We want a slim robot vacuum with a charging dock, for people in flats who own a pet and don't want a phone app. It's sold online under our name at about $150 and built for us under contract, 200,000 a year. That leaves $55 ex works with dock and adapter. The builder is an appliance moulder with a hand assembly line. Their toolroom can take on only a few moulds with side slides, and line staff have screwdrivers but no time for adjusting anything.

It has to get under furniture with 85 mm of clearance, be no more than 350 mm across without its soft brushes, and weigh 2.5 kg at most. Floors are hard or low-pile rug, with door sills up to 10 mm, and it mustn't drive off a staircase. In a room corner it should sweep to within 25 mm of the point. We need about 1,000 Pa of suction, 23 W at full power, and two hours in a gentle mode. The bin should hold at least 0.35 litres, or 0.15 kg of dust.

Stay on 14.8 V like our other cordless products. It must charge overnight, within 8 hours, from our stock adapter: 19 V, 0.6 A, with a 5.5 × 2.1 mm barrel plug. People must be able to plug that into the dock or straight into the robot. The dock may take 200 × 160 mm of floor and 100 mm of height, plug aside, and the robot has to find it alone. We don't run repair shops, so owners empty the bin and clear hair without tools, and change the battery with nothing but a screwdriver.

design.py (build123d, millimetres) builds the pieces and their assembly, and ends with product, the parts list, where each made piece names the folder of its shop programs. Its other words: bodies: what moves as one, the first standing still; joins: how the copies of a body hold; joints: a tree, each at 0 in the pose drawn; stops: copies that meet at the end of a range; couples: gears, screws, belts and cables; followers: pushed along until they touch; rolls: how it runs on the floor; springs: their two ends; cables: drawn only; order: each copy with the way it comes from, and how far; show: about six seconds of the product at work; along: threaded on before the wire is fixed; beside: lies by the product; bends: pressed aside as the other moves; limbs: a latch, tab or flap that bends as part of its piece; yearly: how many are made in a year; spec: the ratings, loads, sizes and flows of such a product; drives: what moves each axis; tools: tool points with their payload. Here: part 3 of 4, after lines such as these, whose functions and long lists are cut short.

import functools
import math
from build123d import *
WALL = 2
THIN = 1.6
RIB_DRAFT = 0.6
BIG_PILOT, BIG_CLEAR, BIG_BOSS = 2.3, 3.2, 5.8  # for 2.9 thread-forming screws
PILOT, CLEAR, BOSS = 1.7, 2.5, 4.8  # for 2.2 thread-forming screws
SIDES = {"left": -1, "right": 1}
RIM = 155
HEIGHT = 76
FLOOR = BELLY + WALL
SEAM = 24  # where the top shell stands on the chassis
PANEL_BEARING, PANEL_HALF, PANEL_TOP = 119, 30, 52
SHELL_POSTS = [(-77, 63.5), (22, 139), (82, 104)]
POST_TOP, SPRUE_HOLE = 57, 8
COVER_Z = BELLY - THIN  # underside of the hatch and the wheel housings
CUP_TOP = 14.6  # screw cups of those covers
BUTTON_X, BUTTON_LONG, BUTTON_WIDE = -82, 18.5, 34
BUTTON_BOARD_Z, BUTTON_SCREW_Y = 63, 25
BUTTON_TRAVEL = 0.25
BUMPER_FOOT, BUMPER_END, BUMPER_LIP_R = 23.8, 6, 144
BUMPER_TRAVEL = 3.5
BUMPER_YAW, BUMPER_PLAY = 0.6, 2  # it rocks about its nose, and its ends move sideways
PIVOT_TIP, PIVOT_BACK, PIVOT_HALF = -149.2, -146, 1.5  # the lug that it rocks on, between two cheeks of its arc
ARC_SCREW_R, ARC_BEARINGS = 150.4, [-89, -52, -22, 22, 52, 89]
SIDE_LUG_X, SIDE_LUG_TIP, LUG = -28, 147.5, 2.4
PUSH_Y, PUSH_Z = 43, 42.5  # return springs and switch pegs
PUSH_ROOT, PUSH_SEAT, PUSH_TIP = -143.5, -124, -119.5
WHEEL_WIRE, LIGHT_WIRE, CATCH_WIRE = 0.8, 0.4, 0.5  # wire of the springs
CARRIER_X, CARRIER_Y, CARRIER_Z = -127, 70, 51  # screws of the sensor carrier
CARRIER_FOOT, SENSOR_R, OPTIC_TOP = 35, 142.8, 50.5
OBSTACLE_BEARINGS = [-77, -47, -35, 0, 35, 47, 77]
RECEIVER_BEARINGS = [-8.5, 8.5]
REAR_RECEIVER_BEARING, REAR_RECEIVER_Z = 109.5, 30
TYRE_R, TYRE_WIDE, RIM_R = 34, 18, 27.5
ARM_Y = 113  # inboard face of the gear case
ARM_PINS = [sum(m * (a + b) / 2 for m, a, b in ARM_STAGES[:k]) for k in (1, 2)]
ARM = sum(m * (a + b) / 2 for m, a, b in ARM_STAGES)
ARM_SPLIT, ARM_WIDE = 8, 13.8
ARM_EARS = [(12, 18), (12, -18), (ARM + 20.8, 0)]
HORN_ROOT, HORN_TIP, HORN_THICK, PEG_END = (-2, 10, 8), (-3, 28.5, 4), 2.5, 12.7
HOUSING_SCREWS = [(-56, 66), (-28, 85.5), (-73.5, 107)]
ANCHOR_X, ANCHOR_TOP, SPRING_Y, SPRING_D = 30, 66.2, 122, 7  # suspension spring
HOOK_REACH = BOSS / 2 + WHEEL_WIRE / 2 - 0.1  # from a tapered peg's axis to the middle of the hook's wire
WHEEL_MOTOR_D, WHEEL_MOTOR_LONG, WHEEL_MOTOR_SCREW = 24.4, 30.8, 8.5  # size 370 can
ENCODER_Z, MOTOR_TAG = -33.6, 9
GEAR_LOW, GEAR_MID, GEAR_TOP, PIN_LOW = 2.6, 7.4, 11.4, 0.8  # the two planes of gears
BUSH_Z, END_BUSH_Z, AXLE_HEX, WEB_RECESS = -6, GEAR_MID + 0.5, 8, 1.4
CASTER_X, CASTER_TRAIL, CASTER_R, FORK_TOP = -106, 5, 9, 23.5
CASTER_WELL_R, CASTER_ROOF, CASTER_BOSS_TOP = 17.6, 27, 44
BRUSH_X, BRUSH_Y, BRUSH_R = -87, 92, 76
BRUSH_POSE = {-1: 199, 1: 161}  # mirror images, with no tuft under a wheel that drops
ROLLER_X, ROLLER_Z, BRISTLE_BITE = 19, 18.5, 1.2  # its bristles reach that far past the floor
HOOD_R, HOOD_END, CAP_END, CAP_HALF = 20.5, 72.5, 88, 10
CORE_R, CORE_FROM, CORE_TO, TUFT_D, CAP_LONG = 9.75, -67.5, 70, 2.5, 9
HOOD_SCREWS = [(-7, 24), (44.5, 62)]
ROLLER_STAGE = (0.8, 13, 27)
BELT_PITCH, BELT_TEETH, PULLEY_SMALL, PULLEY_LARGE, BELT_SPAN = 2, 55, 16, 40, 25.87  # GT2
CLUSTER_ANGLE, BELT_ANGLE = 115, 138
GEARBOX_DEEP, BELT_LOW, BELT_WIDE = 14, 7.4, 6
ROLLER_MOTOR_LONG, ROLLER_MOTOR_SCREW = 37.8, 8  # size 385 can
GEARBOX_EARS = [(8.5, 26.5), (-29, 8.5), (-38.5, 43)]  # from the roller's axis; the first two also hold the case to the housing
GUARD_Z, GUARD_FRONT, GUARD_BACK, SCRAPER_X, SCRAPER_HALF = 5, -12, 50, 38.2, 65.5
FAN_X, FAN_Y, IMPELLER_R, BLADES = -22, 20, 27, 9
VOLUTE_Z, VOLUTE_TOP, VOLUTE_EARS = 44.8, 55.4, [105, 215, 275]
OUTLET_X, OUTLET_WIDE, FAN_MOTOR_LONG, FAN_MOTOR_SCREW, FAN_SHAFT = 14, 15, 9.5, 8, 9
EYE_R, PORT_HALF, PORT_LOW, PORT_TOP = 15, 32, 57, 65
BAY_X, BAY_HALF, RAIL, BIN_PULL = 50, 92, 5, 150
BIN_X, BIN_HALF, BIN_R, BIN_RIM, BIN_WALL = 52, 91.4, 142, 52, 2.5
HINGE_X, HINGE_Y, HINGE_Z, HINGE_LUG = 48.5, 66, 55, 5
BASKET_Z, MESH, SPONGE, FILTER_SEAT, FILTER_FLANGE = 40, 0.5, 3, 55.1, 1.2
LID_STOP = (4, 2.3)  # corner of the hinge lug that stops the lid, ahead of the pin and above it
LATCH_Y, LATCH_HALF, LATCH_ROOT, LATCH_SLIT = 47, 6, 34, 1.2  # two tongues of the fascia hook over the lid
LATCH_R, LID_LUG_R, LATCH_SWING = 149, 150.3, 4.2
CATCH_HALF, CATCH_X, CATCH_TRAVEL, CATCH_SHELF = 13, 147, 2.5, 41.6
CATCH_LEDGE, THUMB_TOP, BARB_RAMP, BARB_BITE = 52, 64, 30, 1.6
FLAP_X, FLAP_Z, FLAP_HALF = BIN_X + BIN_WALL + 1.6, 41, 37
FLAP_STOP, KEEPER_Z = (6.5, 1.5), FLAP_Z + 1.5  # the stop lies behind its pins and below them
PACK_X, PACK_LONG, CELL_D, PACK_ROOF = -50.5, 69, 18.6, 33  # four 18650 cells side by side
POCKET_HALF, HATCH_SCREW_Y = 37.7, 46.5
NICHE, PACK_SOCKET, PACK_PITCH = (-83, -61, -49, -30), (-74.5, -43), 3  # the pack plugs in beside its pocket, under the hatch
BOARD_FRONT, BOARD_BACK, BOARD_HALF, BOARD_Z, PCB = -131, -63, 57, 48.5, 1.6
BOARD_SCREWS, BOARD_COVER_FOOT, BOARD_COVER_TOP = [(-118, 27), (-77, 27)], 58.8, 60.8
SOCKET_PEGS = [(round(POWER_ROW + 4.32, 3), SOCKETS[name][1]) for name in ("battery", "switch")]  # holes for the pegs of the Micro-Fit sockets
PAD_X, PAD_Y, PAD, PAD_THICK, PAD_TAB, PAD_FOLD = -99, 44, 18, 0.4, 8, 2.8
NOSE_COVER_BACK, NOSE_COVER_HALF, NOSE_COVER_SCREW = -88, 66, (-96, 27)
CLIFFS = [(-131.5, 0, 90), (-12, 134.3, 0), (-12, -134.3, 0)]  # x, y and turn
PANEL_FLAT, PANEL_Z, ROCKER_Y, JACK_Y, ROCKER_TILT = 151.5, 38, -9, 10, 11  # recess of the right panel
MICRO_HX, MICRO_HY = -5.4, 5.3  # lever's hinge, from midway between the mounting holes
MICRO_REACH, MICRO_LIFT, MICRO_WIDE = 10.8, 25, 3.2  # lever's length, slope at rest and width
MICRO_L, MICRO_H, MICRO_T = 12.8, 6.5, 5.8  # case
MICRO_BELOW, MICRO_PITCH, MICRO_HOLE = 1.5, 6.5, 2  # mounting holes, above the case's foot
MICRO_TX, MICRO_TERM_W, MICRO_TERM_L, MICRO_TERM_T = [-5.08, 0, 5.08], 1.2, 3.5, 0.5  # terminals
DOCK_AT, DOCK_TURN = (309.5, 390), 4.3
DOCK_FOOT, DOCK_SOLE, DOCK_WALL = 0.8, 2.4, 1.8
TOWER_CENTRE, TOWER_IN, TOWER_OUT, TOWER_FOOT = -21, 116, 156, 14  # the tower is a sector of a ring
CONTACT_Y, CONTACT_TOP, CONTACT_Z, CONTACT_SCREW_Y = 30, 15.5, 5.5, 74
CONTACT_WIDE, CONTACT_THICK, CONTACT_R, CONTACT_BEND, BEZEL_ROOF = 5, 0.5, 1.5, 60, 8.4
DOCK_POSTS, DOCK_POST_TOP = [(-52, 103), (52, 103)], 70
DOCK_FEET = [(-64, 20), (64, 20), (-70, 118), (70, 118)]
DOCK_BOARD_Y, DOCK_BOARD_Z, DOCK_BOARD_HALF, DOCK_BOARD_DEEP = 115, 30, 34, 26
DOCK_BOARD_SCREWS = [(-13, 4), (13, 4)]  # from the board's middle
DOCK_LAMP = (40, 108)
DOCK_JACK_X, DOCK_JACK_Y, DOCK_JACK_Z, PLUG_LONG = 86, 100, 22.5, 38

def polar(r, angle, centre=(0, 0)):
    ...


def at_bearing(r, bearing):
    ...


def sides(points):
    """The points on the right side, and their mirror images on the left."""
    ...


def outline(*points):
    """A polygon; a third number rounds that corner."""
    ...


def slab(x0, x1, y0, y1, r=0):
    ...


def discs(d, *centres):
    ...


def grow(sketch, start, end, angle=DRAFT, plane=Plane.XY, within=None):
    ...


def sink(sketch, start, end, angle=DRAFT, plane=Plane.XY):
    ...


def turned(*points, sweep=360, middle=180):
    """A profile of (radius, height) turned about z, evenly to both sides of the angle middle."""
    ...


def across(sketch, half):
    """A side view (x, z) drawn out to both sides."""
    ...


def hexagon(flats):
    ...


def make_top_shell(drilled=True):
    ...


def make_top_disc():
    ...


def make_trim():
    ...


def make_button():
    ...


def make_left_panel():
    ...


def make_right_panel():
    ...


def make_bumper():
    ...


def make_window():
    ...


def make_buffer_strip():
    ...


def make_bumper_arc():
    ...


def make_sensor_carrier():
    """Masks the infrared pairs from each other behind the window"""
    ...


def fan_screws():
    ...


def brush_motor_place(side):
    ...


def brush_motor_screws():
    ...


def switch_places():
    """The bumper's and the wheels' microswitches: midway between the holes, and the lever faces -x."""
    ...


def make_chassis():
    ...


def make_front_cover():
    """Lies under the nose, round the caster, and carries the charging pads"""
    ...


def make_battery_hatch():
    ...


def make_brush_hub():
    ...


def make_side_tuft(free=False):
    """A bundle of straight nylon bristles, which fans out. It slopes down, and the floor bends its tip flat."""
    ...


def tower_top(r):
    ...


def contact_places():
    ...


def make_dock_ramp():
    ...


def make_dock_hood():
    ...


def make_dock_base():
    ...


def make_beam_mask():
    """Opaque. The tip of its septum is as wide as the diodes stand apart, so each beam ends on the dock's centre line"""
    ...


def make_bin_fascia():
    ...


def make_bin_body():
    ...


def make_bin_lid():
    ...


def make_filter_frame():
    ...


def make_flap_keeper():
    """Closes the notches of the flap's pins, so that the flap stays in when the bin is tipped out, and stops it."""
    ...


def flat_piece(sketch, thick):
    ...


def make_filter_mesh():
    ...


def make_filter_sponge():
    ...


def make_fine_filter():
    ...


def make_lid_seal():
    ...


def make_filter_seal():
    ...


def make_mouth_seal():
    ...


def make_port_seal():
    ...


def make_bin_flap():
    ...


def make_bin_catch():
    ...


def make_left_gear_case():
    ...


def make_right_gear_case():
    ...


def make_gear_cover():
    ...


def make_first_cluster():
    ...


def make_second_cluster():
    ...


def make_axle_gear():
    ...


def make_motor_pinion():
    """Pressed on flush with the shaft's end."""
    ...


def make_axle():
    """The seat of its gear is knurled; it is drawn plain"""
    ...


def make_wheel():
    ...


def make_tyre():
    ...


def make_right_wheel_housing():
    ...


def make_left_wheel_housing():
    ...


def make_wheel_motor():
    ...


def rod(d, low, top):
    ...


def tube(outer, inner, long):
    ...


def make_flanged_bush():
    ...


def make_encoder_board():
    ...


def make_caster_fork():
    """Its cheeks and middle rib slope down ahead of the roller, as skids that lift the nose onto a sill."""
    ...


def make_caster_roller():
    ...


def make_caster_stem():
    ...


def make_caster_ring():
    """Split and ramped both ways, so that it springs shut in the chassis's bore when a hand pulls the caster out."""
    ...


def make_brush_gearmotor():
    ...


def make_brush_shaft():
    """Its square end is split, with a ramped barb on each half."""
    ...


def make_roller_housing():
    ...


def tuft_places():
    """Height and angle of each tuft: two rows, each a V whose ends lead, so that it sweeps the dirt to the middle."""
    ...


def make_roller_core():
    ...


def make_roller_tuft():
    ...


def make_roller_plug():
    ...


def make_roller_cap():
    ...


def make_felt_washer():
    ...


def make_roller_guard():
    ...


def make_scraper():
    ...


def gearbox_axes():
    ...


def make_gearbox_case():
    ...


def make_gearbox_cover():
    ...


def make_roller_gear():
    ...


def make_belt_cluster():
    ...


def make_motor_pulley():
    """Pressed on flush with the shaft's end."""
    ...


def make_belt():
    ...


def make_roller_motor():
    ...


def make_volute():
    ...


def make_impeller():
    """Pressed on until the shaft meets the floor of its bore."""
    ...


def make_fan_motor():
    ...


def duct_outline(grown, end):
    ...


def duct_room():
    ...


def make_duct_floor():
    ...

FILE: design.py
def make_duct_cover():
    with BuildPart() as cover:
        grow(duct_outline(THIN, BAY_X), PORT_LOW, PORT_TOP + THIN)
        grow(slab(BAY_X - 2, BAY_X, -PORT_HALF - 3.2, PORT_HALF + 3.2), PORT_LOW, PORT_TOP + 3.2)
        add(duct_room(), mode=Mode.SUBTRACT)
    return cover.part


# ---------------------------------------------------------------- electrics
def make_battery():
    with BuildPart() as pack:
        with BuildSketch(Plane.YZ):
            with GridLocations(CELL_D, 0, 4, 1):
                Circle(CELL_D / 2)
            Rectangle(3 * CELL_D, CELL_D - 3)  # the shrink sleeve spans the cells
        extrude(amount=PACK_LONG / 2, both=True)
    return pack.part


def make_battery_socket():
    """Snaps into a 2 mm panel at z = 0, and takes its keyed plug from below."""
    with BuildPart() as housing:
        grow(slab(-6.3, 6.3, -3.25, 3.25), -8, 5, 0)
        grow(slab(-7.8, 7.8, -4.5, 4.5), 0, 1.2, 0)
        add(across(outline((-7, -WALL - 0.1), (-6.3, -6), (6.3, -6), (7, -WALL - 0.1)), 1.5))
        sink(slab(-4.98, 4.98, -1.98, 1.98) + slab(-0.8, 0.8, 0, 2.7), -8, -2, 0)
    return housing.part


def make_battery_plug():
    with BuildPart() as plug:
        grow(slab(-5, 5, -2, 2) + slab(-0.7, 0.7, 0, 2.6), -12, -2, 0)
    return plug.part


def main_board_outline():
    return outline((BOARD_FRONT, -31, 2), (BOARD_FRONT + 15, -BOARD_HALF, 2), (BOARD_BACK, -BOARD_HALF, 2), (BOARD_BACK, BOARD_HALF, 2), (BOARD_FRONT + 15, BOARD_HALF, 2), (BOARD_FRONT, 31, 2))


def make_main_board():
    return flat_piece(main_board_outline() - discs(BIG_CLEAR, *sides(BOARD_SCREWS)) - discs(3, *SOCKET_PEGS), PCB)


def make_board_cover():
    (front, _), (back, _) = BOARD_SCREWS
    foot, legs = BOARD_Z + PCB, sides(BOARD_SCREWS)
    with BuildPart() as cover:
        grow(slab(front - 6.5, back + 6.5, -38, 38, 6), BOARD_COVER_FOOT, BOARD_COVER_TOP, 3)
        sink(slab(front - 5.2, back + 5.2, -36.7, 36.7, 4.7), BOARD_COVER_FOOT, BOARD_COVER_TOP - 1.3, 3)
        grow(discs(8.4, *legs), BOARD_COVER_TOP - 1.3, foot)
        sink(discs(6.2, *legs), BOARD_COVER_TOP, foot + 1.4)
        sink(discs(BIG_CLEAR, *legs), foot, foot + 1.4, 0)
    return cover.part


def button_board_outline():
    return slab(-9, 9, -BUTTON_SCREW_Y - 4, BUTTON_SCREW_Y + 13, 2)


def make_button_board():
    return flat_piece(button_board_outline() - discs(CLEAR, *sides([(0, BUTTON_SCREW_Y)])), PCB)


def dock_board_outline():
    return slab(-DOCK_BOARD_HALF, DOCK_BOARD_HALF, -DOCK_BOARD_DEEP / 2, DOCK_BOARD_DEEP / 2, 2)


def make_dock_board():
    return flat_piece(dock_board_outline() - discs(BIG_CLEAR, *DOCK_BOARD_SCREWS), PCB)


def bent_strip(points, thick, radius):
    """Side view of a strip along a centre line, with a bend of that inside radius at each corner."""
    ways = [math.degrees(math.atan2(b[1] - a[1], b[0] - a[0])) for a, b in zip(points, points[1:])]
    edges = []
    for side in (1, -1):
        edge = []
        for point, before, after in zip(points, ways[:1] + ways, ways + ways[-1:]):
            turn = (after - before + 180) % 360 - 180
            corner = polar(side * thick / 2 / math.cos(math.radians(turn / 2)), before + turn / 2 + 90, point)
            edge.append((*corner, turn and radius + thick * (side * turn < 0)))
        edges += edge[::side]
    return outline(*edges)


def make_charging_pad(folded=True):
    """Its two tabs pass through the front cover and are folded over it."""
    y, low, top = PAD / 2 - 0.4, -PAD_THICK / 2, THIN + PAD_THICK / 2
    tab = [(y - PAD_FOLD, top), (y, top)] if folded else [(y, top + PAD_FOLD - 0.27)]
    with BuildPart() as pad:
        grow(bent_strip(tab + [(y, low), (-y, low)] + [(-a, b) for a, b in tab[::-1]], PAD_THICK, PAD_THICK), -PAD_TAB / 2, PAD_TAB / 2, 0, Plane.YZ)
        grow(slab(-PAD / 2, PAD / 2, 1 - y, y - 1, 1.5), -PAD_THICK, 0, 0)
    return pad.part


def contact_line():
    low, top = CONTACT_Z + CONTACT_THICK / 2, CONTACT_TOP - CONTACT_THICK / 2
    run = (top - low) / math.tan(math.radians(CONTACT_BEND))
    toe = BEZEL_ROOF - CONTACT_THICK / 2 + 0.2  # it presses up under the bezel
    heel = CONTACT_Y - 2.5 - (top - toe) / math.tan(math.radians(CONTACT_BEND))
    return [(CONTACT_SCREW_Y + 4, low), (CONTACT_Y + 2.5 + run, low), (CONTACT_Y + 2.5, top), (CONTACT_Y - 2.5, top), (heel, toe), (heel - 4.5, toe)]


def make_dock_contact():
    with BuildPart() as contact:
        grow(bent_strip(contact_line(), CONTACT_THICK, CONTACT_R), -CONTACT_WIDE / 2, CONTACT_WIDE / 2, 0, Plane.YZ)
        sink(discs(CLEAR, (0, CONTACT_SCREW_Y)), 0, CONTACT_TOP, 0)
    return contact.part


def make_cliff_window():
    with BuildPart() as holder:
        grow(slab(-6.45, 6.45, -4.25, 4.25, 1), 0, -8.5, RIB_DRAFT)
        grow(slab(-8, 8, -4.25, 4.25, 1), 0, 1.2, 0)
        sink(slab(-5.3, 5.3, -3.1, 3.1), 1.2, -7.4, RIB_DRAFT)
    return holder.part


def make_cliff_sensor():
    with BuildPart() as sensor:
        grow(slab(-5.1, 5.1, -2.9, 2.9), 1.2, -5.6, 0)
        grow(discs(3, (-2.7, 0), (2.7, 0)), -5.6, -7, 0)
        grow(slab(-7, 7, -3.5, 3.5), 1.2, 2.2, 0)
    return sensor.part


def optic_module(lenses):
    """A small board with its lenses toward +x, standing on its lower edge."""
    with BuildPart() as module:
        grow(slab(-5.1, 5.1, 0, 14), 0, 1, 0, Plane.YZ)
        grow(slab(lenses[0] - 2.4, lenses[-1] + 2.4, 7.2, 13), 1, 5, 0, Plane.YZ)
        grow(discs(3, *[(y, 10) for y in lenses]), 5, 6.5, 0, Plane.YZ)
    return module.part


def make_micro_case():
    top = MICRO_H - MICRO_BELOW
    with BuildPart() as case:
        with Locations((0, top - MICRO_H / 2, MICRO_T / 2)):
            Box(MICRO_L, MICRO_H, MICRO_T)
        chamfer(case.edges().filter_by(Axis.Z), 0.4)
        with Locations((-MICRO_PITCH / 2, 0, MICRO_T / 2), (MICRO_PITCH / 2, 0, MICRO_T / 2)):
            Cylinder(MICRO_HOLE / 2, MICRO_T, mode=Mode.SUBTRACT)
        with Locations((MICRO_HX, MICRO_HY, MICRO_T / 2)):
            Cylinder(0.65, MICRO_WIDE + 0.2, mode=Mode.SUBTRACT)  # groove for the lever's hinge
        with BuildSketch(Plane.XY.offset(MICRO_T - 1.2)):
            with Locations((0, top - MICRO_H / 2)):
                Rectangle(MICRO_L, MICRO_H)
                Rectangle(MICRO_L - 0.4, MICRO_H - 0.4, mode=Mode.SUBTRACT)
        extrude(amount=0.15, mode=Mode.SUBTRACT)  # joint of case and cover
    return case.part


def make_micro_lever():
    with BuildPart() as lever:
        with Locations(Location((MICRO_HX, MICRO_HY, MICRO_T / 2), (0, 0, MICRO_LIFT))):
            Cylinder(0.6, MICRO_WIDE)  # the hinge
            with Locations((MICRO_REACH / 2, 0, 0)):
                Box(MICRO_REACH, 0.3, MICRO_WIDE)
    return lever.part


def make_micro_terminals():
    with BuildPart() as tabs:
        with Locations(*[(x, -MICRO_BELOW - MICRO_TERM_L / 2, MICRO_T / 2) for x in MICRO_TX]):
            Box(MICRO_TERM_T, MICRO_TERM_L, MICRO_TERM_W)
    return tabs.part


def make_tact_switch():
    with BuildPart() as body:
        grow(slab(-3, 3, -3, 3), 0, 3.5, 0)
        sink(discs(3.6), 2.5 - BUTTON_TRAVEL, 3.5, 0)
        for y in (-2.25, 2.25):
            grow(slab(-4.5, 4.5, y - 0.35, y + 0.35), 0, 0.3, 0)
    return body.part


def make_rocker_switch():
    with BuildPart() as housing:
        grow(slab(-7.5, 7.5, -5.25, 5.25, 0.8), 0, 1.5, 0)
        grow(slab(-6.7, 6.7, -4.2, 4.2), 0, -10.5, 0)
        sink(slab(-5.6, 5.6, -3.4, 3.4), -4, 1.5, 0)
        add(across(discs(1.3, (0, 0.75)), 3.9), mode=Mode.SUBTRACT)
        for x in (0, 5):
            grow(slab(x - 0.4, x + 0.4, -1.4, 1.4), -10.5, -16.5, 0)
    return housing.part


def make_rocker():
    with BuildPart() as rocker:
        add(across(discs(10.9) & outline((0, 1.05), (5.5, 2.1), (5.5, -2), (-5.5, -2), (-5.5, 2.1)), 3.25))
        add(across(discs(1.2), 3.8))
    return rocker.part


def make_socket():
    """Panel socket for a 5.5 x 2.1 barrel plug."""
    with BuildPart() as socket:
        add(turned((0, -13), (3.25, -13), (3.25, -8), (4, -8), (4, 0), (5, 0), (5, 2), (2.8, 2), (2.8, -7.5), (1, -7.5), (1, 0), (0, 0)))
    return socket.part


def make_socket_nut():
    return flat_piece(hexagon(13) - discs(8), 4)


def make_plug():
    with BuildPart() as plug:
        add(turned((1.05, -7.3), (2.75, -7.3), (2.75, 2), (4.8, 2), (4.4, 26), (3.2, 28), (2.3, PLUG_LONG), (0, PLUG_LONG), (0, 1), (1.05, 1)))
    return plug.part


def make_lamp():
    with BuildPart() as lamp:
        add(turned((0, 0), (1.9, 0), (1.9, 1), (1.5, 1), (1.5, 5.2, 1.45), (0, 5.2)))
        grow(slab(-1.5, 1.5, -0.25, 0.25), -4, 0, 0)
    return lamp.part


def make_foot():
    with BuildPart() as foot:
        grow(discs(8), 0, -DOCK_FOOT, 15)
    return foot.part


# ---------------------------------------------------------------- standard parts
def screw(d, long, head, high, point):
    with BuildPart() as part:
        add(turned((0, -long), (d / 10 if point else 0.38 * d, -long), (d / 2, -long + (point or 0.3)), (d / 2, 0), (head / 2, 0), (head / 2, 0.55 * high), (head / 3, high), (0, high)))
        sink(slab(-0.25 * head, 0.25 * head, -0.06 * head, 0.06 * head) + slab(-0.06 * head, 0.06 * head, -0.25 * head, 0.25 * head), high / 2, high, 0)
    return part.part


# ---------------------------------------------------------------- places
UP = Rot(180, 0, 0)  # a screw that goes in from below

TOWARD_X = Plane.YZ.location
DOCK = Pos(*DOCK_AT) * Rot(0, 0, DOCK_TURN)
ARMS = {side: Plane((-ARM, side * ARM_Y, TYRE_R), (1, 0, 0), (0, side, 0)).location for side in (-1, 1)}
GEARBOX = Plane((ROLLER_X, -HOOD_END, ROLLER_Z), (1, 0, 0), (0, -1, 0)).location
ROLLER = Plane((ROLLER_X, 0, ROLLER_Z), (1, 0, 0), (0, 1, 0)).location * Rot(0, 0, -CLUSTER_ANGLE)
CAP = Plane((ROLLER_X, HOOD_END + 0.5, ROLLER_Z), (1, 0, 0), (0, 1, 0)).location
CLUSTER_AT, ROLLER_MOTOR_AT = GEARBOX * Pos(*gearbox_axes()[1]), GEARBOX * Pos(*gearbox_axes()[2]) * Rot(0, 0, BELT_ANGLE)
FAN = Pos(FAN_X, FAN_Y, VOLUTE_Z)
BRUSHES = {side: Pos(BRUSH_X, side * BRUSH_Y) * Rot(0, 0, BRUSH_POSE[side]) for side in (-1, 1)}
PANELS = {side: Rot(0, 0, side * (180 - PANEL_BEARING)) for side in (-1, 1)}
ROCKER_AT, JACK_AT = [PANELS[1] * Pos(PANEL_FLAT, y, PANEL_Z) * TOWARD_X for y in (ROCKER_Y, JACK_Y)]
DOCK_JACK = DOCK * Pos(DOCK_JACK_X - (DOCK_JACK_Z - TOWER_FOOT) * math.tan(math.radians(RIB_DRAFT)), DOCK_JACK_Y, DOCK_JACK_Z) * Rot(0, 90 - RIB_DRAFT, 0)
LAMP_AT = DOCK * Pos(*DOCK_LAMP, tower_top(math.dist(DOCK_LAMP, (0, TOWER_CENTRE))) - 3.6)
SWITCHES = [Pos(x, side * y, z) * Rot(90 - 90 * side, 0, 0) * Rot(turn, 0, 0) for (x, y, z), turn in zip(switch_places(), (0, 180)) for side in (-1, 1)]
SWITCH_SEAT = Plane((0, 0, MICRO_T / 2), (0, -1, 0), (0, 0, -1)).location
CLIFF_AT = [Pos(x, y, SEAM) * Rot(0, 0, turn) for x, y, turn in CLIFFS]
TUFT_AT = [ROLLER * Pos(0, 0, z) * Rot(0, 0, angle) * Rot(0, 90, 0) for z, angle in tuft_places()]
SPRING_Z = TYRE_R + HORN_TIP[1]
SPRING_FROM, SPRING_TO = -ARM + HORN_TIP[0] - HOOK_REACH, ANCHOR_X + HOOK_REACH
LID_OPEN = round(math.degrees(math.atan2(LID_STOP[1], -LID_STOP[0]) - math.acos((BIN_X - HINGE_X) / math.hypot(*LID_STOP))))
FLAP_OPEN = round(math.degrees(math.atan2(*FLAP_STOP)))


def make_suspension_spring():
    """Its crossed hooks go round the pegs, under the washers; the coils are drawn as a tube"""
    long, mean_r = SPRING_TO - SPRING_FROM, (SPRING_D - WHEEL_WIRE) / 2
    hook = discs(SPRING_D, (0, mean_r)) + slab(0.1 - SPRING_D / 2, 0, mean_r, 2 * mean_r) - discs(SPRING_D - 2 * WHEEL_WIRE, (0, mean_r)) - slab(-5, 5, -1, 0)
    with BuildPart() as spring:
        grow(discs(SPRING_D) - discs(SPRING_D - 2 * WHEEL_WIRE), 2 * mean_r - WHEEL_WIRE / 4, long - 2 * mean_r + WHEEL_WIRE / 4, 0)
        for plane in (Plane.XZ, Plane((0, 0, long), x_dir=(0, 1, 0), z_dir=(-1, 0, 0))):
            grow(hook, -WHEEL_WIRE / 2, WHEEL_WIRE / 2, 0, plane)
    return spring.part


def make_bumper_spring():
    return tube(5.6, 5.6 - 2 * LIGHT_WIRE, PUSH_SEAT - PUSH_ROOT)


def make_catch_spring():
    return tube(5, 5 - 2 * CATCH_WIRE, CATCH_LEDGE - CATCH_SHELF)


def optic_place(bearing, z):
    return Rot(0, 0, 180 - bearing) * Pos(SENSOR_R, 0, z)


if __name__ == "__main__":
    big_screw, small_screw, short_screw = screw(2.9, 9.5, 5.5, 2.4, 2.3), screw(2.2, 6.5, 4.2, 1.8, 1.8), screw(2.2, 5, 4.2, 1.8, 1.8)
    wheel_motor_screw, motor_screw, washer = screw(3, 5, 5.6, 2.4, 0), screw(2.5, 5, 5, 2.1, 0), tube(7, 3.2, 0.5)
    obstacle_sensor, receiver = optic_module((-2.5, 2.5)), optic_module((0,))
    microswitch, lever, terminals = make_micro_case(), make_micro_lever(), make_micro_terminals()
    hub, side_tuft, roller_tuft, gearmotor, brush_shaft = make_brush_hub(), make_side_tuft(), make_roller_tuft(), make_brush_gearmotor(), make_brush_shaft()
    cover, first, second, axle_gear, pinion = make_gear_cover(), make_first_cluster(), make_second_cluster(), make_axle_gear(), make_motor_pinion()
    wheel, tyre, axle, bush, wheel_motor, encoder = make_wheel(), make_tyre(), make_axle(), make_flanged_bush(), make_wheel_motor(), make_encoder_board()
    wheel_rotor, magnet, gear_pin, long_pin, hinge_pin = rod(2, ENCODER_Z - 4.4, GEAR_MID - 0.3), tube(12, 1.98, 2.5), rod(2, 0, 12), rod(3, 0, 16), rod(2, 0, 2 * HINGE_LUG)
    end_bush, wheel_spring, bumper_spring = tube(6, 4.01, 4), make_suspension_spring(), make_bumper_spring()
    pad, cliff_window, cliff_sensor, socket, nut = make_charging_pad(), make_cliff_window(), make_cliff_sensor(), make_socket(), make_socket_nut()
    contact, foot = make_dock_contact(), make_foot()
    arms = ARMS.values()
    assembly = Compound(children=[
        Location() * make_chassis(),  # Chassis-1
        Location() * make_top_shell(),  # Top shell-1
        *[Pos(*p, POST_TOP - WALL) * UP * big_screw for p in sides(SHELL_POSTS)],  # Shell screw
        Location() * make_top_disc(),  # Top disc-1
        Location() * make_trim(),  # Trim-1
        Location() * make_button(),  # Button-1
        Pos(BUTTON_X, 0, BUTTON_BOARD_Z) * make_button_board(),  # Button board-1
        Pos(BUTTON_X, 0, BUTTON_BOARD_Z + PCB) * make_tact_switch(),  # Tact switch-1
        Pos(BUTTON_X, 0, BUTTON_BOARD_Z + PCB) * rod(3.5, 2.5, 5),  # Tact switch stem-1
        *[Pos(*p, BUTTON_BOARD_Z) * UP * small_screw for p in sides([(BUTTON_X, BUTTON_SCREW_Y)])],  # Button board screw
        PANELS[-1] * make_left_panel(),  # Left side window-1
        PANELS[1] * make_right_panel(),  # Right side window-1
        ROCKER_AT * make_rocker_switch(),  # Power switch-1
        ROCKER_AT * Pos(0, 0, 0.75) * Rot(0, -ROCKER_TILT, 0) * make_rocker(),  # Power switch rocker-1
        *[place * socket for place in (JACK_AT, DOCK_JACK)],  # Charging socket
        *[place * Pos(0, 0, -4 - wall) * nut for place, wall in ((JACK_AT, THIN), (DOCK_JACK, DOCK_WALL))],  # Socket nut
        Location() * make_bumper(),  # Bumper-1
        Location() * make_window(),  # Bumper window-1
        Location() * make_buffer_strip(),  # Buffer strip-1
        Location() * make_bumper_arc(),  # Bumper arc-1
        *[Pos(*at_bearing(ARC_SCREW_R, b), BUMPER_FOOT - WALL) * UP * small_screw for b in ARC_BEARINGS],  # Arc screw
        Location() * make_sensor_carrier(),  # Sensor carrier-1
        *[Pos(CARRIER_X + THIN, side * CARRIER_Y, CARRIER_Z) * TOWARD_X * small_screw for side in (-1, 1)],  # Carrier screw
        *[optic_place(b, CARRIER_FOOT + 1.5) * obstacle_sensor for b in OBSTACLE_BEARINGS],  # Obstacle sensor
        *[optic_place(b, CARRIER_FOOT + 1.5) * receiver for b in RECEIVER_BEARINGS],  # Infrared receiver
        *[optic_place(side * REAR_RECEIVER_BEARING, REAR_RECEIVER_Z) * Pos(0.1, 0) * receiver for side in (-1, 1)],  # Infrared receiver
        *[Pos(PUSH_ROOT, side * PUSH_Y, PUSH_Z) * TOWARD_X * bumper_spring for side in (-1, 1)],  # Bumper spring
        *[place * SWITCH_SEAT * microswitch for place in SWITCHES],  # Microswitch
        *[place * SWITCH_SEAT * lever for place in SWITCHES],  # Microswitch lever
        *[place * SWITCH_SEAT * terminals for place in SWITCHES],  # Microswitch terminals
        *[place * cliff_window for place in CLIFF_AT],  # Cliff window
        *[place * cliff_sensor for place in CLIFF_AT],  # Cliff sensor
        Location() * make_front_cover(),  # Front cover-1
        *[Pos(*p, CUP_TOP - THIN) * UP * big_screw for p in sides([NOSE_COVER_SCREW])],  # Front cover screw
        *[Pos(*p, COVER_Z) * pad for p in sides([(PAD_X, PAD_Y)])],  # Charging pad
        ARMS[-1] * make_left_gear_case(),  # Left gear case-1
        ARMS[1] * make_right_gear_case(),  # Right gear case-1
        *[arm * cover for arm in arms],  # Gear cover
        *[arm * Pos(*ear, ARM_SPLIT + 1.8) * small_screw for arm in arms for ear in ARM_EARS],  # Gear cover screw
        *[arm * wheel_motor for arm in arms],  # Wheel motor
        *[arm * wheel_rotor for arm in arms],  # Wheel motor rotor
        *[arm * Pos(0, way * WHEEL_MOTOR_SCREW, WALL) * wheel_motor_screw for arm in arms for way in (-1, 1)],  # Wheel motor screw
        *[arm * Pos(0, 0, ENCODER_Z + PCB) * Rot(0, 180, 90 + 90 * side) * encoder for side, arm in ARMS.items()],  # Encoder board
        *[arm * Pos(0, 0, ENCODER_Z - 4.4) * magnet for arm in arms],  # Encoder magnet
        *[arm * pinion for arm in arms],  # Motor pinion
        *[arm * Pos(x, 0, PIN_LOW) * gear_pin for arm in arms for x in ARM_PINS],  # Gear pin
        *[arm * Pos(ARM_PINS[0], 0) * first for arm in arms],  # First cluster gear
        *[arm * Pos(ARM_PINS[1], 0) * second for arm in arms],  # Second cluster gear
        *[arm * Pos(ARM, 0) * axle_gear for arm in arms],  # Axle gear
        *[arm * Pos(ARM, 0) * axle for arm in arms],  # Axle
        *[arm * Pos(ARM, 0, BUSH_Z) * bush for arm in arms],  # Axle bush
        *[arm * Pos(ARM, 0, END_BUSH_Z) * end_bush for arm in arms],  # Axle end bush
        *[arm * Pos(ARM, 0) * wheel for arm in arms],  # Wheel
        *[arm * Pos(ARM, 0) * tyre for arm in arms],  # Tyre
        Location() * make_left_wheel_housing(),  # Left wheel housing-1
        Location() * make_right_wheel_housing(),  # Right wheel housing-1
        *[Pos(*p, CUP_TOP - THIN) * UP * big_screw for p in sides(HOUSING_SCREWS)],  # Housing screw
        *[Pos(SPRING_FROM, side * SPRING_Y, SPRING_Z) * Rot(0, 90, 0) * wheel_spring for side in (-1, 1)],  # Suspension spring
        *[arm * Pos(HORN_TIP[0], -side * HORN_TIP[1], PEG_END) * washer for side, arm in ARMS.items()],  # Spring washer
        *[Pos(*p, ANCHOR_TOP) * washer for p in sides([(ANCHOR_X, SPRING_Y)])],  # Spring washer
        *[arm * Pos(HORN_TIP[0], -side * HORN_TIP[1], PEG_END + 0.5) * small_screw for side, arm in ARMS.items()],  # Spring screw
        *[Pos(*p, ANCHOR_TOP + 0.5) * small_screw for p in sides([(ANCHOR_X, SPRING_Y)])],  # Spring screw
        Pos(CASTER_X, 0) * make_caster_fork(),  # Caster fork-1
        Pos(CASTER_X, 0) * make_caster_stem(),  # Caster stem-1
        Pos(CASTER_X, 0, CASTER_BOSS_TOP + 0.12) * make_caster_ring(),  # Caster ring-1
        Pos(CASTER_X + CASTER_TRAIL, 0, CASTER_R) * Rot(90, 0, 0) * make_caster_roller(),  # Caster roller-1
        Pos(CASTER_X + CASTER_TRAIL, 9, CASTER_R) * Rot(90, 0, 0) * rod(2, 0, 18),  # Caster pin-1
        *[brush_motor_place(side) * gearmotor for side in (-1, 1)],  # Side brush gearmotor
        *[place * Pos(0, 0, SEAM) * brush_shaft for place in BRUSHES.values()],  # Side brush shaft
        *[Pos(*p, SEAM + WALL) * small_screw for p in brush_motor_screws()],  # Gearmotor screw
        *[place * hub for place in BRUSHES.values()],  # Side brush hub
        *[place * Rot(0, 0, turn) * side_tuft for place in BRUSHES.values() for turn in (0, 120, 240)],  # Side brush tuft
        Location() * make_roller_housing(),  # Roller housing-1
        *[Pos(*p, ROLLER_Z + WALL) * small_screw for p in sides(HOOD_SCREWS)],  # Roller housing screw
        GEARBOX * make_gearbox_case(),  # Gearbox case-1
        GEARBOX * make_gearbox_cover(),  # Gearbox cover-1
        *[GEARBOX * Pos(*ear, GEARBOX_DEEP + WALL) * small_screw for ear in GEARBOX_EARS],  # Gearbox cover screw
        *[GEARBOX * Pos(*ear, -1.9) * UP * small_screw for ear in GEARBOX_EARS[:2]],  # Gearbox screw
        GEARBOX * Pos(0, 0, -3) * tube(19, 12.95, 5),  # Roller bearing outer ring-1
        GEARBOX * Pos(0, 0, -3) * tube(12.9, 10, 5),  # Roller bearing inner ring-1
        GEARBOX * Rot(0, 0, CLUSTER_ANGLE + 180) * make_roller_gear(),  # Roller gear-1
        CLUSTER_AT * Rot(0, 0, CLUSTER_ANGLE + 180) * make_belt_cluster(),  # Belt cluster gear-1
        *[place * long_pin for place in (CLUSTER_AT, ROLLER * Pos(0, 0, CORE_TO - 6))],  # Roller pin
        GEARBOX * Pos(0, 0, BELT_LOW) * make_belt(),  # Belt-1
        ROLLER_MOTOR_AT * make_roller_motor(),  # Roller motor-1
        ROLLER_MOTOR_AT * rod(2.3, 2 - ROLLER_MOTOR_LONG, BELT_LOW + BELT_WIDE + 0.4),  # Roller motor rotor-1
        ROLLER_MOTOR_AT * make_motor_pulley(),  # Motor pulley-1
        *[ROLLER_MOTOR_AT * Pos(0, way * ROLLER_MOTOR_SCREW, WALL) * motor_screw for way in (-1, 1)],  # Motor screw
        ROLLER * make_roller_core(),  # Roller core-1
        *[place * roller_tuft for place in TUFT_AT],  # Roller tuft
        ROLLER * Pos(0, 0, CORE_TO) * make_roller_plug(),  # Roller plug-1
        CAP * make_roller_cap(),  # Roller cap-1
        CAP * tube(6, 3.04, 4),  # Roller bush-1
        CAP * Pos(0, 0, -1.5) * make_felt_washer(),  # Felt washer-1
        Location() * make_roller_guard(),  # Roller guard-1
        Pos(SCRAPER_X - 1, 0) * TOWARD_X * make_scraper(),  # Scraper-1
        Location() * make_volute(),  # Volute-1
        FAN * make_fan_motor(),  # Fan motor-1
        FAN * rod(2.3, 1.5 - FAN_MOTOR_LONG, FAN_SHAFT),  # Fan motor rotor-1
        *[FAN * Pos(0, way * FAN_MOTOR_SCREW, THIN) * motor_screw for way in (-1, 1)],  # Motor screw
        Pos(FAN_X, FAN_Y) * make_impeller(),  # Impeller-1
        Location() * make_duct_floor(),  # Duct floor-1
        Location() * make_duct_cover(),  # Duct cover-1
        *[Pos(*p, PORT_LOW) * big_screw for p in fan_screws()],  # Fan screw
        Pos(BAY_X, 0) * TOWARD_X * make_port_seal(),  # Port seal-1
        Pos(BAY_X - 0.1, 0) * TOWARD_X * make_mouth_seal(),  # Mouth seal-1
        Location() * make_bin_body(),  # Bin body-1
        Location() * make_bin_fascia(),  # Bin fascia-1
        Location() * make_bin_lid(),  # Bin lid-1
        *[Pos(HINGE_X, side * HINGE_Y + HINGE_LUG, HINGE_Z) * Rot(90, 0, 0) * hinge_pin for side in (-1, 1)],  # Lid pin
        Location() * make_bin_catch(),  # Bin catch-1
        Pos(CATCH_X, 0, CATCH_SHELF) * make_catch_spring(),  # Catch spring-1
        Pos(FLAP_X, 0, FLAP_Z) * TOWARD_X * make_bin_flap(),  # Bin flap-1
        Location() * make_flap_keeper(),  # Flap keeper-1
        Location() * make_filter_frame(),  # Filter frame-1
        Pos(0, 0, BASKET_Z + 1.5) * make_filter_mesh(),  # Filter mesh-1
        Pos(0, 0, BASKET_Z + 1.5 + MESH) * make_filter_sponge(),  # Filter sponge-1
        Pos(0, 0, BASKET_Z + 1.5 + MESH + SPONGE) * make_fine_filter(),  # Fine filter-1
        Pos(0, 0, BIN_RIM + 1.5) * make_lid_seal(),  # Lid seal-1
        Pos(0, 0, BIN_RIM + 1.5) * make_filter_seal(),  # Filter seal-1
        Pos(PACK_X, 0, PACK_ROOF - 0.3 - CELL_D / 2) * make_battery(),  # Battery-1
        Pos(*PACK_SOCKET, PACK_ROOF + WALL) * make_battery_socket(),  # Battery socket-1
        Pos(*PACK_SOCKET, PACK_ROOF + WALL) * make_battery_plug(),  # Battery plug-1
        Location() * make_battery_hatch(),  # Battery hatch-1
        *[Pos(*p, CUP_TOP - THIN) * UP * big_screw for p in sides([(PACK_X, HATCH_SCREW_Y)])],  # Hatch screw
        Pos(0, 0, BOARD_Z) * make_main_board(),  # Main board-1
        Location() * make_board_cover(),  # Board cover-1
        *[Pos(*p, BOARD_Z + PCB + 1.4) * big_screw for p in sides(BOARD_SCREWS)],  # Board screw
        DOCK * make_dock_base(),  # Dock base-1
        DOCK * make_dock_hood(),  # Dock hood-1
        DOCK * make_dock_ramp(),  # Dock ramp-1
        *[DOCK * Pos(*p, DOCK_POST_TOP - WALL) * UP * big_screw for p in DOCK_POSTS],  # Dock screw
        *[DOCK * Pos(x, 0) * contact for x, y in contact_places()],  # Dock contact
        *[DOCK * Pos(x, CONTACT_SCREW_Y, CONTACT_Z + CONTACT_THICK) * short_screw for x, y in contact_places()],  # Contact screw
        DOCK * Pos(0, DOCK_BOARD_Y, DOCK_BOARD_Z) * make_dock_board(),  # Dock board-1
        DOCK * Pos(0, DOCK_BOARD_Y, DOCK_BOARD_Z + PCB) * make_beam_mask(),  # Beam mask-1
        *[DOCK * Pos(x, DOCK_BOARD_Y + y, DOCK_BOARD_Z + PCB + THIN) * big_screw for x, y in DOCK_BOARD_SCREWS],  # Dock board screw
        LAMP_AT * make_lamp(),  # Dock lamp-1
        *[DOCK * Pos(*p, DOCK_FOOT) * foot for p in DOCK_FEET],  # Dock foot
        DOCK_JACK * make_plug(),  # Adapter plug-1
    ])


# ---------------------------------------------------------------- product
WHITE, BLACK, GLOSS, GREY = "#f4f4f8 plastic", "#1b1b1d plastic", "#17110f plastic", "#6f7276 plastic"


def made(material, finish, **more):
    return {"material": material, "finish": finish, **more}


def unit(name, material, finish, grams, **more):
    return {"bought": name, "material": material, "finish": finish, "grams": grams, **more}


def tapped(offset, d=2.5, pitch=0.45):
    return [{"male": False, "d": d, "pitch": pitch, "from": [0, y, 0], "to": [0, y, -4]} for y in (-offset, offset)]


def copies(piece, first, last=None):
    """Copies 1 to first, or first to last."""
    return [f"{piece}-{k}" for k in (range(first, last + 1) if last else range(1, first + 1))]


def spot(place, *offset):
    return [round(v, 3) for v in (place * Pos(*(offset or (0, 0, 0)))).position]


def way(place, *direction):
    return [round(a - b, 4) for a, b in zip((place * Pos(*direction)).position, place.position)]


WHEEL_MOTOR = "brushed DC motor 370 with rear shaft, 12 V 3.5 W, 5600 rpm, suppressed"
ROLLER_MOTOR = "brushed DC motor 385, 12 V 7 W, 7500 rpm, suppressed"
FAN_MOTOR = "brushless DC motor 28 x 9.5 with ball bearings, knurled shaft end, driver and Hall speed signal, 14.4 V 9 W, 14000 rpm"
GEARMOTOR = "geared DC motor for a side brush, 12 V 1 W, spur gearbox 50:1, 150 rpm, suppressed"
MICROSWITCH = "lever detector microswitch with long overtravel, 13 x 6, 30 V 0.1 A, 0.3 N"
TACT_SWITCH = "tactile switch 6 x 6 x 5, surface mount, 1.6 N"
ROCKER_SWITCH = "miniature rocker switch KCD11, on-off, 6 A 125 V"

pieces = {
    "Chassis": made("ABS", BLACK), "Top shell": made("ABS", WHITE), "Top disc": made("ABS", "#fafaff plastic"), "Trim": made("ABS", "#b9a59c paint"),
    "Button": made("PC", "#dcc8c0 plastic"), "Left side window": made("PC", GLOSS), "Right side window": made("PC", GLOSS),
    "Bumper": made("ABS", WHITE), "Bumper window": made("PC", GLOSS), "Buffer strip": made("rubber NBR", "black rubber"), "Bumper arc": made("ABS", BLACK),
    "Sensor carrier": made("ABS", BLACK), "Cliff window": made("PC", "clear"), "Charging pad": made("brass C260", "nickel", set=True),
    "Left gear case": made("ABS", BLACK), "Right gear case": made("ABS", BLACK), "Gear cover": made("ABS", BLACK),
    "First cluster gear": made("acetal (POM)", "white plastic"), "Second cluster gear": made("PA6", "#e6dcc0 plastic"), "Axle gear": made("acetal (POM)", "white plastic"),
    "Axle": made("cold-heading steel C10C", "nickel"), "Wheel": made("ABS", BLACK), "Tyre": made("rubber NR", "#6f7276 rubber"),
    "Left wheel housing": made("ABS", BLACK), "Right wheel housing": made("ABS", BLACK),
    "Suspension spring": made("spring steel", "steel"), "Bumper spring": made("stainless steel 304", "steel"), "Catch spring": made("stainless steel 304", "steel"),
    "Caster fork": made("acetal (POM)", BLACK), "Caster ring": made("acetal (POM)", "white plastic"), "Caster roller": made("PA6", "white plastic"), "Caster stem": made("cold-heading steel C10C", "nickel"),
    "Side brush hub": made("PP", BLACK),
    "Roller housing": made("ABS", BLACK), "Gearbox case": made("ABS", GREY), "Gearbox cover": made("PA6", GREY),
    "Roller gear": made("acetal (POM)", "white plastic"), "Belt cluster gear": made("PA6", "#e6dcc0 plastic"),
    "Roller core": made("ABS", GREY), "Roller plug": made("acetal (POM)", "white plastic"), "Roller cap": made("ABS", GREY), "Felt washer": made("felt", "grey felt"),
    "Roller guard": made("ABS", GREY), "Scraper": made("rubber NBR", "black rubber"),
    "Volute": made("ABS", BLACK), "Impeller": made("PA6", "white plastic"), "Duct floor": made("ABS", "#4a5062 plastic"), "Duct cover": made("ABS", "#4a5062 plastic"),
    "Port seal": made("foam", "grey foam"), "Mouth seal": made("foam", "grey foam"), "Lid seal": made("foam", "grey foam"), "Filter seal": made("foam", "grey foam"),
    "Bin body": made("PC", "clear"), "Bin fascia": made("PC", "#2b2422 plastic"), "Bin lid": made("ABS", GREY), "Bin catch": made("acetal (POM)", GREY),
    "Bin flap": made("PC", "clear"), "Flap keeper": made("PC", "clear"),
    "Filter frame": made("ABS", GREY), "Filter mesh": made("fabric", "white fabric"), "Filter sponge": made("foam", "black foam"),
    "Battery hatch": made("ABS", BLACK), "Front cover": made("ABS", BLACK), "Board cover": made("PP", "clear"),
    "Main board": made("FR4", "green"), "Button board": made("FR4", "green"), "Encoder board": made("FR4", "green"), "Dock board": made("FR4", "green"),
    "Dock base": made("ABS", BLACK), "Dock ramp": made("ABS", "#221b1c plastic"), "Dock hood": made("PC", GLOSS), "Beam mask": made("ABS", BLACK),
    "Dock contact": made("phosphor bronze", "nickel", flexible=True),
}
for name, piece in pieces.items():
    piece["folder"] = name.lower().replace(" ", "_")
pieces |= {name: {"bought": "TAPPING 2.9x9.5"} for name in ("Shell screw", "Housing screw", "Fan screw", "Hatch screw", "Front cover screw", "Board screw",
                                                            "Dock screw", "Dock board screw")}
pieces |= {name: {"bought": "TAPPING 2.2x6.5"} for name in ("Button board screw", "Arc screw", "Carrier screw", "Gear cover screw", "Spring screw", "Gearmotor screw",
                                                            "Roller housing screw", "Gearbox cover screw", "Gearbox screw")}
pieces |= {
    "Contact screw": {"bought": "TAPPING 2.2x5"}, "Spring washer": {"bought": "ISO7089 M3"},
    "Wheel motor screw": {"bought": "ISO7045 M3x5"}, "Motor screw": {"bought": "ISO7045 M2.5x5"},  # ordered with a nylon locking patch, which isn't drawn
    "Gear pin": {"bought": "ISO2338 2x12"}, "Caster pin": unit("steel pin 2 x 18, knurled at its ends", "steel", "steel", 0.45),
    "Lid pin": unit("stainless pin 2 x 10, knurled at one end", "stainless steel 304", "steel", 0.25), "Roller pin": unit("steel pin 3 x 16, knurled at one end", "steel", "steel", 0.9),
    "Socket nut": {"bought": "ISO4035 M8x1"},
    "Roller bearing outer ring": {"bought": "BEARING 6800"}, "Roller bearing inner ring": {"bought": "BEARING 6800"},
    "Axle bush": unit("oil-filled bronze collar bearing for a 5 mm axle", "sintered bronze", "bronze", 3), "Roller bush": unit("sintered bush 3 x 6 x 4", "sintered bronze", "bronze", 0.6),
    "Axle end bush": unit("sintered bush 4 x 6 x 4", "sintered bronze", "bronze", 0.4),
    "Wheel motor": unit(WHEEL_MOTOR, "steel", "zinc steel", 51, threads=tapped(WHEEL_MOTOR_SCREW, 3, 0.5)), "Wheel motor rotor": unit(WHEEL_MOTOR, "steel", "steel", 1.1),
    "Roller motor": unit(ROLLER_MOTOR, "steel", "zinc steel", 78, threads=tapped(ROLLER_MOTOR_SCREW)), "Roller motor rotor": unit(ROLLER_MOTOR, "steel", "steel", 1.6),
    "Fan motor": unit(FAN_MOTOR, "steel", "zinc steel", 29, threads=tapped(FAN_MOTOR_SCREW)), "Fan motor rotor": unit(FAN_MOTOR, "steel", "steel", 0.6),
    "Side brush gearmotor": unit(GEARMOTOR, "ABS", "#e0a818 plastic", 39), "Side brush shaft": unit(GEARMOTOR, "acetal (POM)", "white plastic", 2),
    "Motor pinion": unit("brass motor pinion, module 0.5, 12 teeth, bore 2", "brass", "brass", 1),
    "Motor pulley": unit("timing pulley GT2, 16 teeth, flanged, bore 2.3", "aluminium", "aluminium", 1.6),
    "Belt": unit(f"timing belt GT2, 2 mm pitch, {BELT_WIDE} wide, endless, {BELT_TEETH} teeth", "rubber", "black rubber", 0.8, flexible=True),
    "Encoder magnet": unit("multipole encoder ring magnet, plastic-bonded, 12 x 2 x 2.5", "ferrite", "dark grey", 1.2),
    "Side brush tuft": unit("tuft of nylon bristles, 69 long", "nylon bristles", "#141414 plastic", 0.6, flexible=True),
    "Roller tuft": unit("tuft of nylon bristles, 14 long, with its anchor wire", "nylon bristles", "#d8d8d8 plastic", 0.1, flexible=True),
    "Fine filter": unit("pleated HEPA filter cassette 96 x 44 x 11 with a flange", "paper", "white", 10),
    "Battery": unit("lithium-ion battery pack 4S 18650, 14.8 V 2.6 Ah, 5 A, with protection board and thermistor", "PVC", "#1f6fd0 plastic", 195),
    "Battery socket": unit("snap-in connector socket, 3 poles, 3.0 pitch, 5 A", "pa66", "white plastic", 0.9),
    "Battery plug": unit("keyed connector plug with latch, 3 poles, 3.0 pitch, 5 A", "pa66", "white plastic", 0.5),
    "Obstacle sensor": unit("infrared reflective proximity sensor module, 3.3 V", "plastic", "black plastic", 0.8),
    "Infrared receiver": unit("infrared receiver module 38 kHz, 3.3 V", "plastic", "black plastic", 0.7),
    "Cliff sensor": unit("infrared reflective cliff sensor module, 3.3 V", "plastic", "black plastic", 0.9),
    "Microswitch": unit(MICROSWITCH, "pbt", "black plastic", 0.45), "Microswitch lever": unit(MICROSWITCH, "stainless steel 301", "stainless steel", 0.1),
    "Microswitch terminals": unit(MICROSWITCH, "brass", "silver-plated", 0.066),
    "Tact switch": unit(TACT_SWITCH, "pa6", "black plastic", 0.25), "Tact switch stem": unit(TACT_SWITCH, "pom", "grey plastic", 0.03),
    "Power switch": unit(ROCKER_SWITCH, "pa66", "black plastic", 1.4), "Power switch rocker": unit(ROCKER_SWITCH, "pa66", "black plastic", 0.5),
    "Charging socket": {"bought": "JACK 5.5x2.1"}, "Dock lamp": {"bought": "LED 3", "finish": "green plastic"},
    "Adapter plug": unit("barrel plug 5.5 x 2.1 on the cord of a 19 V 0.6 A adapter", "PVC", "black plastic", 5),
    "Dock foot": unit("self-adhesive rubber pad 8 x 0.8", "rubber", "black rubber", 0.05),
}

bodies = {
    "frame": ["Chassis-1"],
    "bumper": ["Bumper-1", "Bumper window-1", "Buffer strip-1", "Bumper arc-1", "Sensor carrier-1", *copies("Arc screw", len(ARC_BEARINGS)), *copies("Carrier screw", 2),
               *copies("Obstacle sensor", len(OBSTACLE_BEARINGS)), *copies("Infrared receiver", 2)],
    "button": ["Button-1", "Tact switch stem-1"],
    "power rocker": ["Power switch rocker-1"],
    "caster": ["Caster fork-1", "Caster stem-1", "Caster ring-1", "Caster pin-1"],
    "caster roller": ["Caster roller-1"],
    "roller": ["Roller core-1", "Roller gear-1", "Roller bearing inner ring-1", "Roller plug-1", "Roller pin-2", *copies("Roller tuft", len(TUFT_AT))],
    "belt cluster": ["Belt cluster gear-1"],
    "roller rotor": ["Roller motor rotor-1", "Motor pulley-1"],
    "impeller": ["Impeller-1", "Fan motor rotor-1"],
    "bin": ["Bin body-1", "Bin fascia-1", "Filter frame-1", "Filter mesh-1", "Filter sponge-1", "Fine filter-1", "Lid seal-1", "Filter seal-1", "Flap keeper-1", "Catch spring-1"],
    "bin lid": ["Bin lid-1", *copies("Lid pin", 2)],
    "bin catch": ["Bin catch-1"],
    "bin flap": ["Bin flap-1"],
}
X, Y, Z = [1, 0, 0], [0, 1, 0], [0, 0, 1]
AHEAD, LEFT, DOWN = [-1, 0, 0], [0, -1, 0], [0, 0, -1]

BUMPER_ROCKS = round(SIDE_LUG_TIP * math.sin(math.radians(BUMPER_YAW)), 2)  # struck aside, it swings about the far side lug, so its nose goes in this far


def joint(name, kind, on, moves, at, axis, **more):
    return {"name": name, "type": kind, "on": on, "moves": moves, "at": list(at), "axis": axis, **more}


joints = [
    joint("bumper", "turn-slide", "frame", "bumper", ((PIVOT_TIP + PIVOT_BACK) / 2, 0, SEAM + 1), X, about=Z,
          range={"slide": [0, BUMPER_TRAVEL], "turn": [-BUMPER_YAW, BUMPER_YAW]}, after={"bumper.slide": BUMPER_ROCKS}),
    joint("button", "slide", "frame", "button", (BUTTON_X, 0, HEIGHT), DOWN, range=[0, BUTTON_TRAVEL], holds_by=["Tact switch stem-1", "Tact switch-1"]),
    joint("power", "hinge", "frame", "power rocker", spot(ROCKER_AT, 0, 0, 0.75), way(ROCKER_AT, 0, 1, 0), range=[0, 2 * ROCKER_TILT], holds_by=["Power switch rocker-1", "Power switch-1"]),
    joint("caster swivel", "hinge", "frame", "caster", (CASTER_X, 0, CASTER_ROOF + 4), Z),
    joint("caster roll", "hinge", "caster", "caster roller", (CASTER_X + CASTER_TRAIL, 0, CASTER_R), LEFT),
    joint("roller", "hinge", "frame", "roller", (ROLLER_X, 0, ROLLER_Z), LEFT),  # it turns as the wheels do, and throws the dirt back onto the scraper
    joint("belt cluster", "hinge", "frame", "belt cluster", spot(CLUSTER_AT, 0, 0, 8), LEFT),
    joint("roller rotor", "hinge", "frame", "roller rotor", spot(ROLLER_MOTOR_AT), LEFT),
    joint("fan", "hinge", "frame", "impeller", spot(FAN), DOWN),
    joint("bin", "slide", "frame", "bin", (100, 0, FLOOR), X, range=[0, BIN_PULL], comes_out=True, after={"bin catch": CATCH_TRAVEL}),
    joint("bin catch", "slide", "bin", "bin catch", (CATCH_X, 0, CATCH_LEDGE), DOWN, range=[0, CATCH_TRAVEL]),
    joint("bin lid", "hinge", "bin", "bin lid", (HINGE_X, 0, HINGE_Z), LEFT, range=[0, LID_OPEN], holds_by=["Bin lid-1", "Bin fascia-1"],
          after={"bin catch": CATCH_TRAVEL, "bin": BIN_PULL, "left lid latch": LATCH_SWING, "right lid latch": LATCH_SWING}),
    joint("bin flap", "hinge", "bin", "bin flap", (FLAP_X, 0, FLAP_Z), LEFT, range=[0, FLAP_OPEN], holds_by="load"),
]
LATCH_X, LATCH_OUT = math.sqrt((RIM - 1.3) ** 2 - LATCH_Y ** 2), math.degrees(math.asin(LATCH_Y / RIM))
limbs = [{"name": f"{hand} lid latch", "of": "Bin fascia-1", "at": spot(Pos(LATCH_X, side * LATCH_Y, LATCH_ROOT)), "axis": way(Rot(0, 0, side * LATCH_OUT), 0, 1, 0),
          "box": [[x, side * LATCH_Y + reach * (LATCH_HALF + LATCH_SLIT / 2), z] for x, reach, z in ((135, -1, LATCH_ROOT + 1), (RIM, 1, HEIGHT))], "range": [0, LATCH_SWING]}
         for hand, side in SIDES.items()]
stops = [{"joint": name, "at": at, "between": pair} for name, at, pair in (
    ("bumper.slide", 0, ["Bumper arc-1", "Chassis-1"]), ("bumper.slide", BUMPER_TRAVEL, ["Bumper-1", "Chassis-1"]),
    ("button", BUTTON_TRAVEL, ["Tact switch stem-1", "Tact switch-1"]),
    ("bin catch", 0, ["Bin catch-1", "Bin fascia-1"]), ("bin catch", CATCH_TRAVEL, ["Bin catch-1", "Bin fascia-1"]),
    ("bin lid", LID_OPEN, ["Bin lid-1", "Bin body-1"]), ("bin flap", FLAP_OPEN, ["Bin flap-1", "Flap keeper-1"]))]
couples = [
    {"follows": "belt cluster", "drive": "roller", "ratio": -ROLLER_STAGE[2] / ROLLER_STAGE[1], "between": ["Belt cluster gear-1", "Roller gear-1"]},
    {"follows": "roller rotor", "drive": "belt cluster", "between": ["Motor pulley-1", "Belt cluster gear-1"], "belt": "Belt-1"},
]
drives = [
    {"joint": "roller", "by": ["Roller motor-1", "Roller motor rotor-1"], "rated": 0.035, "peak": 0.15, "speed": 7200},
    {"joint": "fan", "by": ["Fan motor-1", "Fan motor rotor-1"], "rated": 0.004, "peak": 0.008, "speed": 84000},
]
springs = [{"copy": "Catch spring-1", "from": ["bin", [CATCH_X, 0, CATCH_SHELF]], "to": ["bin catch", [CATCH_X, 0, CATCH_LEDGE]]}]
followers, bends = [], []
# The disc, trim, strip, felt, foam seals and feet are self-adhesive; knurled pins and shafts are drawn at their plain size
joins = [[a, b, how] for how, pairs in {
    "glue": [("Top disc-1", "Top shell-1"), ("Trim-1", "Top disc-1"), ("Left side window-1", "Top shell-1"), ("Right side window-1", "Top shell-1"),
             ("Bumper window-1", "Bumper-1"), ("Buffer strip-1", "Bumper-1"), ("Felt washer-1", "Roller cap-1"), ("Scraper-1", "Roller guard-1"),
             ("Port seal-1", "Duct cover-1"), ("Mouth seal-1", "Roller housing-1"), ("Lid seal-1", "Filter frame-1"), ("Filter mesh-1", "Filter frame-1"),
             ("Filter seal-1", "Filter frame-1"), ("Dock lamp-1", "Dock hood-1"),
             *[(c, "Dock base-1") for c in copies("Dock foot", len(DOCK_FEET))],
             *[(c, "Sensor carrier-1") for c in copies("Obstacle sensor", len(OBSTACLE_BEARINGS)) + copies("Infrared receiver", 2)],
             *[(c, "Chassis-1") for c in copies("Infrared receiver", 3, 4) + copies("Cliff window", 3)], *zip(copies("Cliff sensor", 3), copies("Cliff window", 3))],
    "weld": [("Duct cover-1", "Duct floor-1"), ("Bin fascia-1", "Bin body-1"), ("Flap keeper-1", "Bin body-1")],  # ultrasonic; the ridges that melt aren't drawn
    "solder": [("Tact switch-1", "Button board-1")],
    "snap": [("Roller guard-1", "Chassis-1"), ("Caster ring-1", "Caster stem-1"), ("Power switch-1", "Right side window-1"), ("Battery socket-1", "Chassis-1")],
    "stake": [(c, "Front cover-1") for c in copies("Charging pad", 2)],  # folded tabs
    "rests": [("Filter frame-1", "Bin body-1"), ("Filter sponge-1", "Filter mesh-1"), ("Fine filter-1", "Filter sponge-1")],
    "press": [("Caster stem-1", "Caster fork-1"), ("Caster pin-1", "Caster fork-1"), ("Roller plug-1", "Roller core-1"), ("Roller pin-2", "Roller plug-1"),
              ("Roller pin-1", "Gearbox case-1"), ("Roller bearing outer ring-1", "Gearbox case-1"), ("Roller bearing inner ring-1", "Roller gear-1"),
              ("Roller bush-1", "Roller cap-1"), ("Motor pulley-1", "Roller motor rotor-1"), ("Impeller-1", "Fan motor rotor-1"),
              ("Adapter plug-1", "Charging socket-2"), ("Battery plug-1", "Battery socket-1"),  # plugs that their contacts and latch hold
              *[(c, "Bin lid-1") for c in copies("Lid pin", 2)], *[(c, "Chassis-1") for c in copies("Microswitch", 4)],
              *[(c, "Roller core-1") for c in copies("Roller tuft", len(TUFT_AT))]],  # each is punched in with a wire anchor that bites into the hole
}.items() for a, b in pairs]

def put(names, direction=None, travel=25, **more):
    names = [names] if isinstance(names, str) else names
    return {"put": names, **({"from": direction, "travel": travel} if direction else {}), **more}


def group(name, *steps):
    return {"group": name, "steps": list(steps)}


side_groups = []
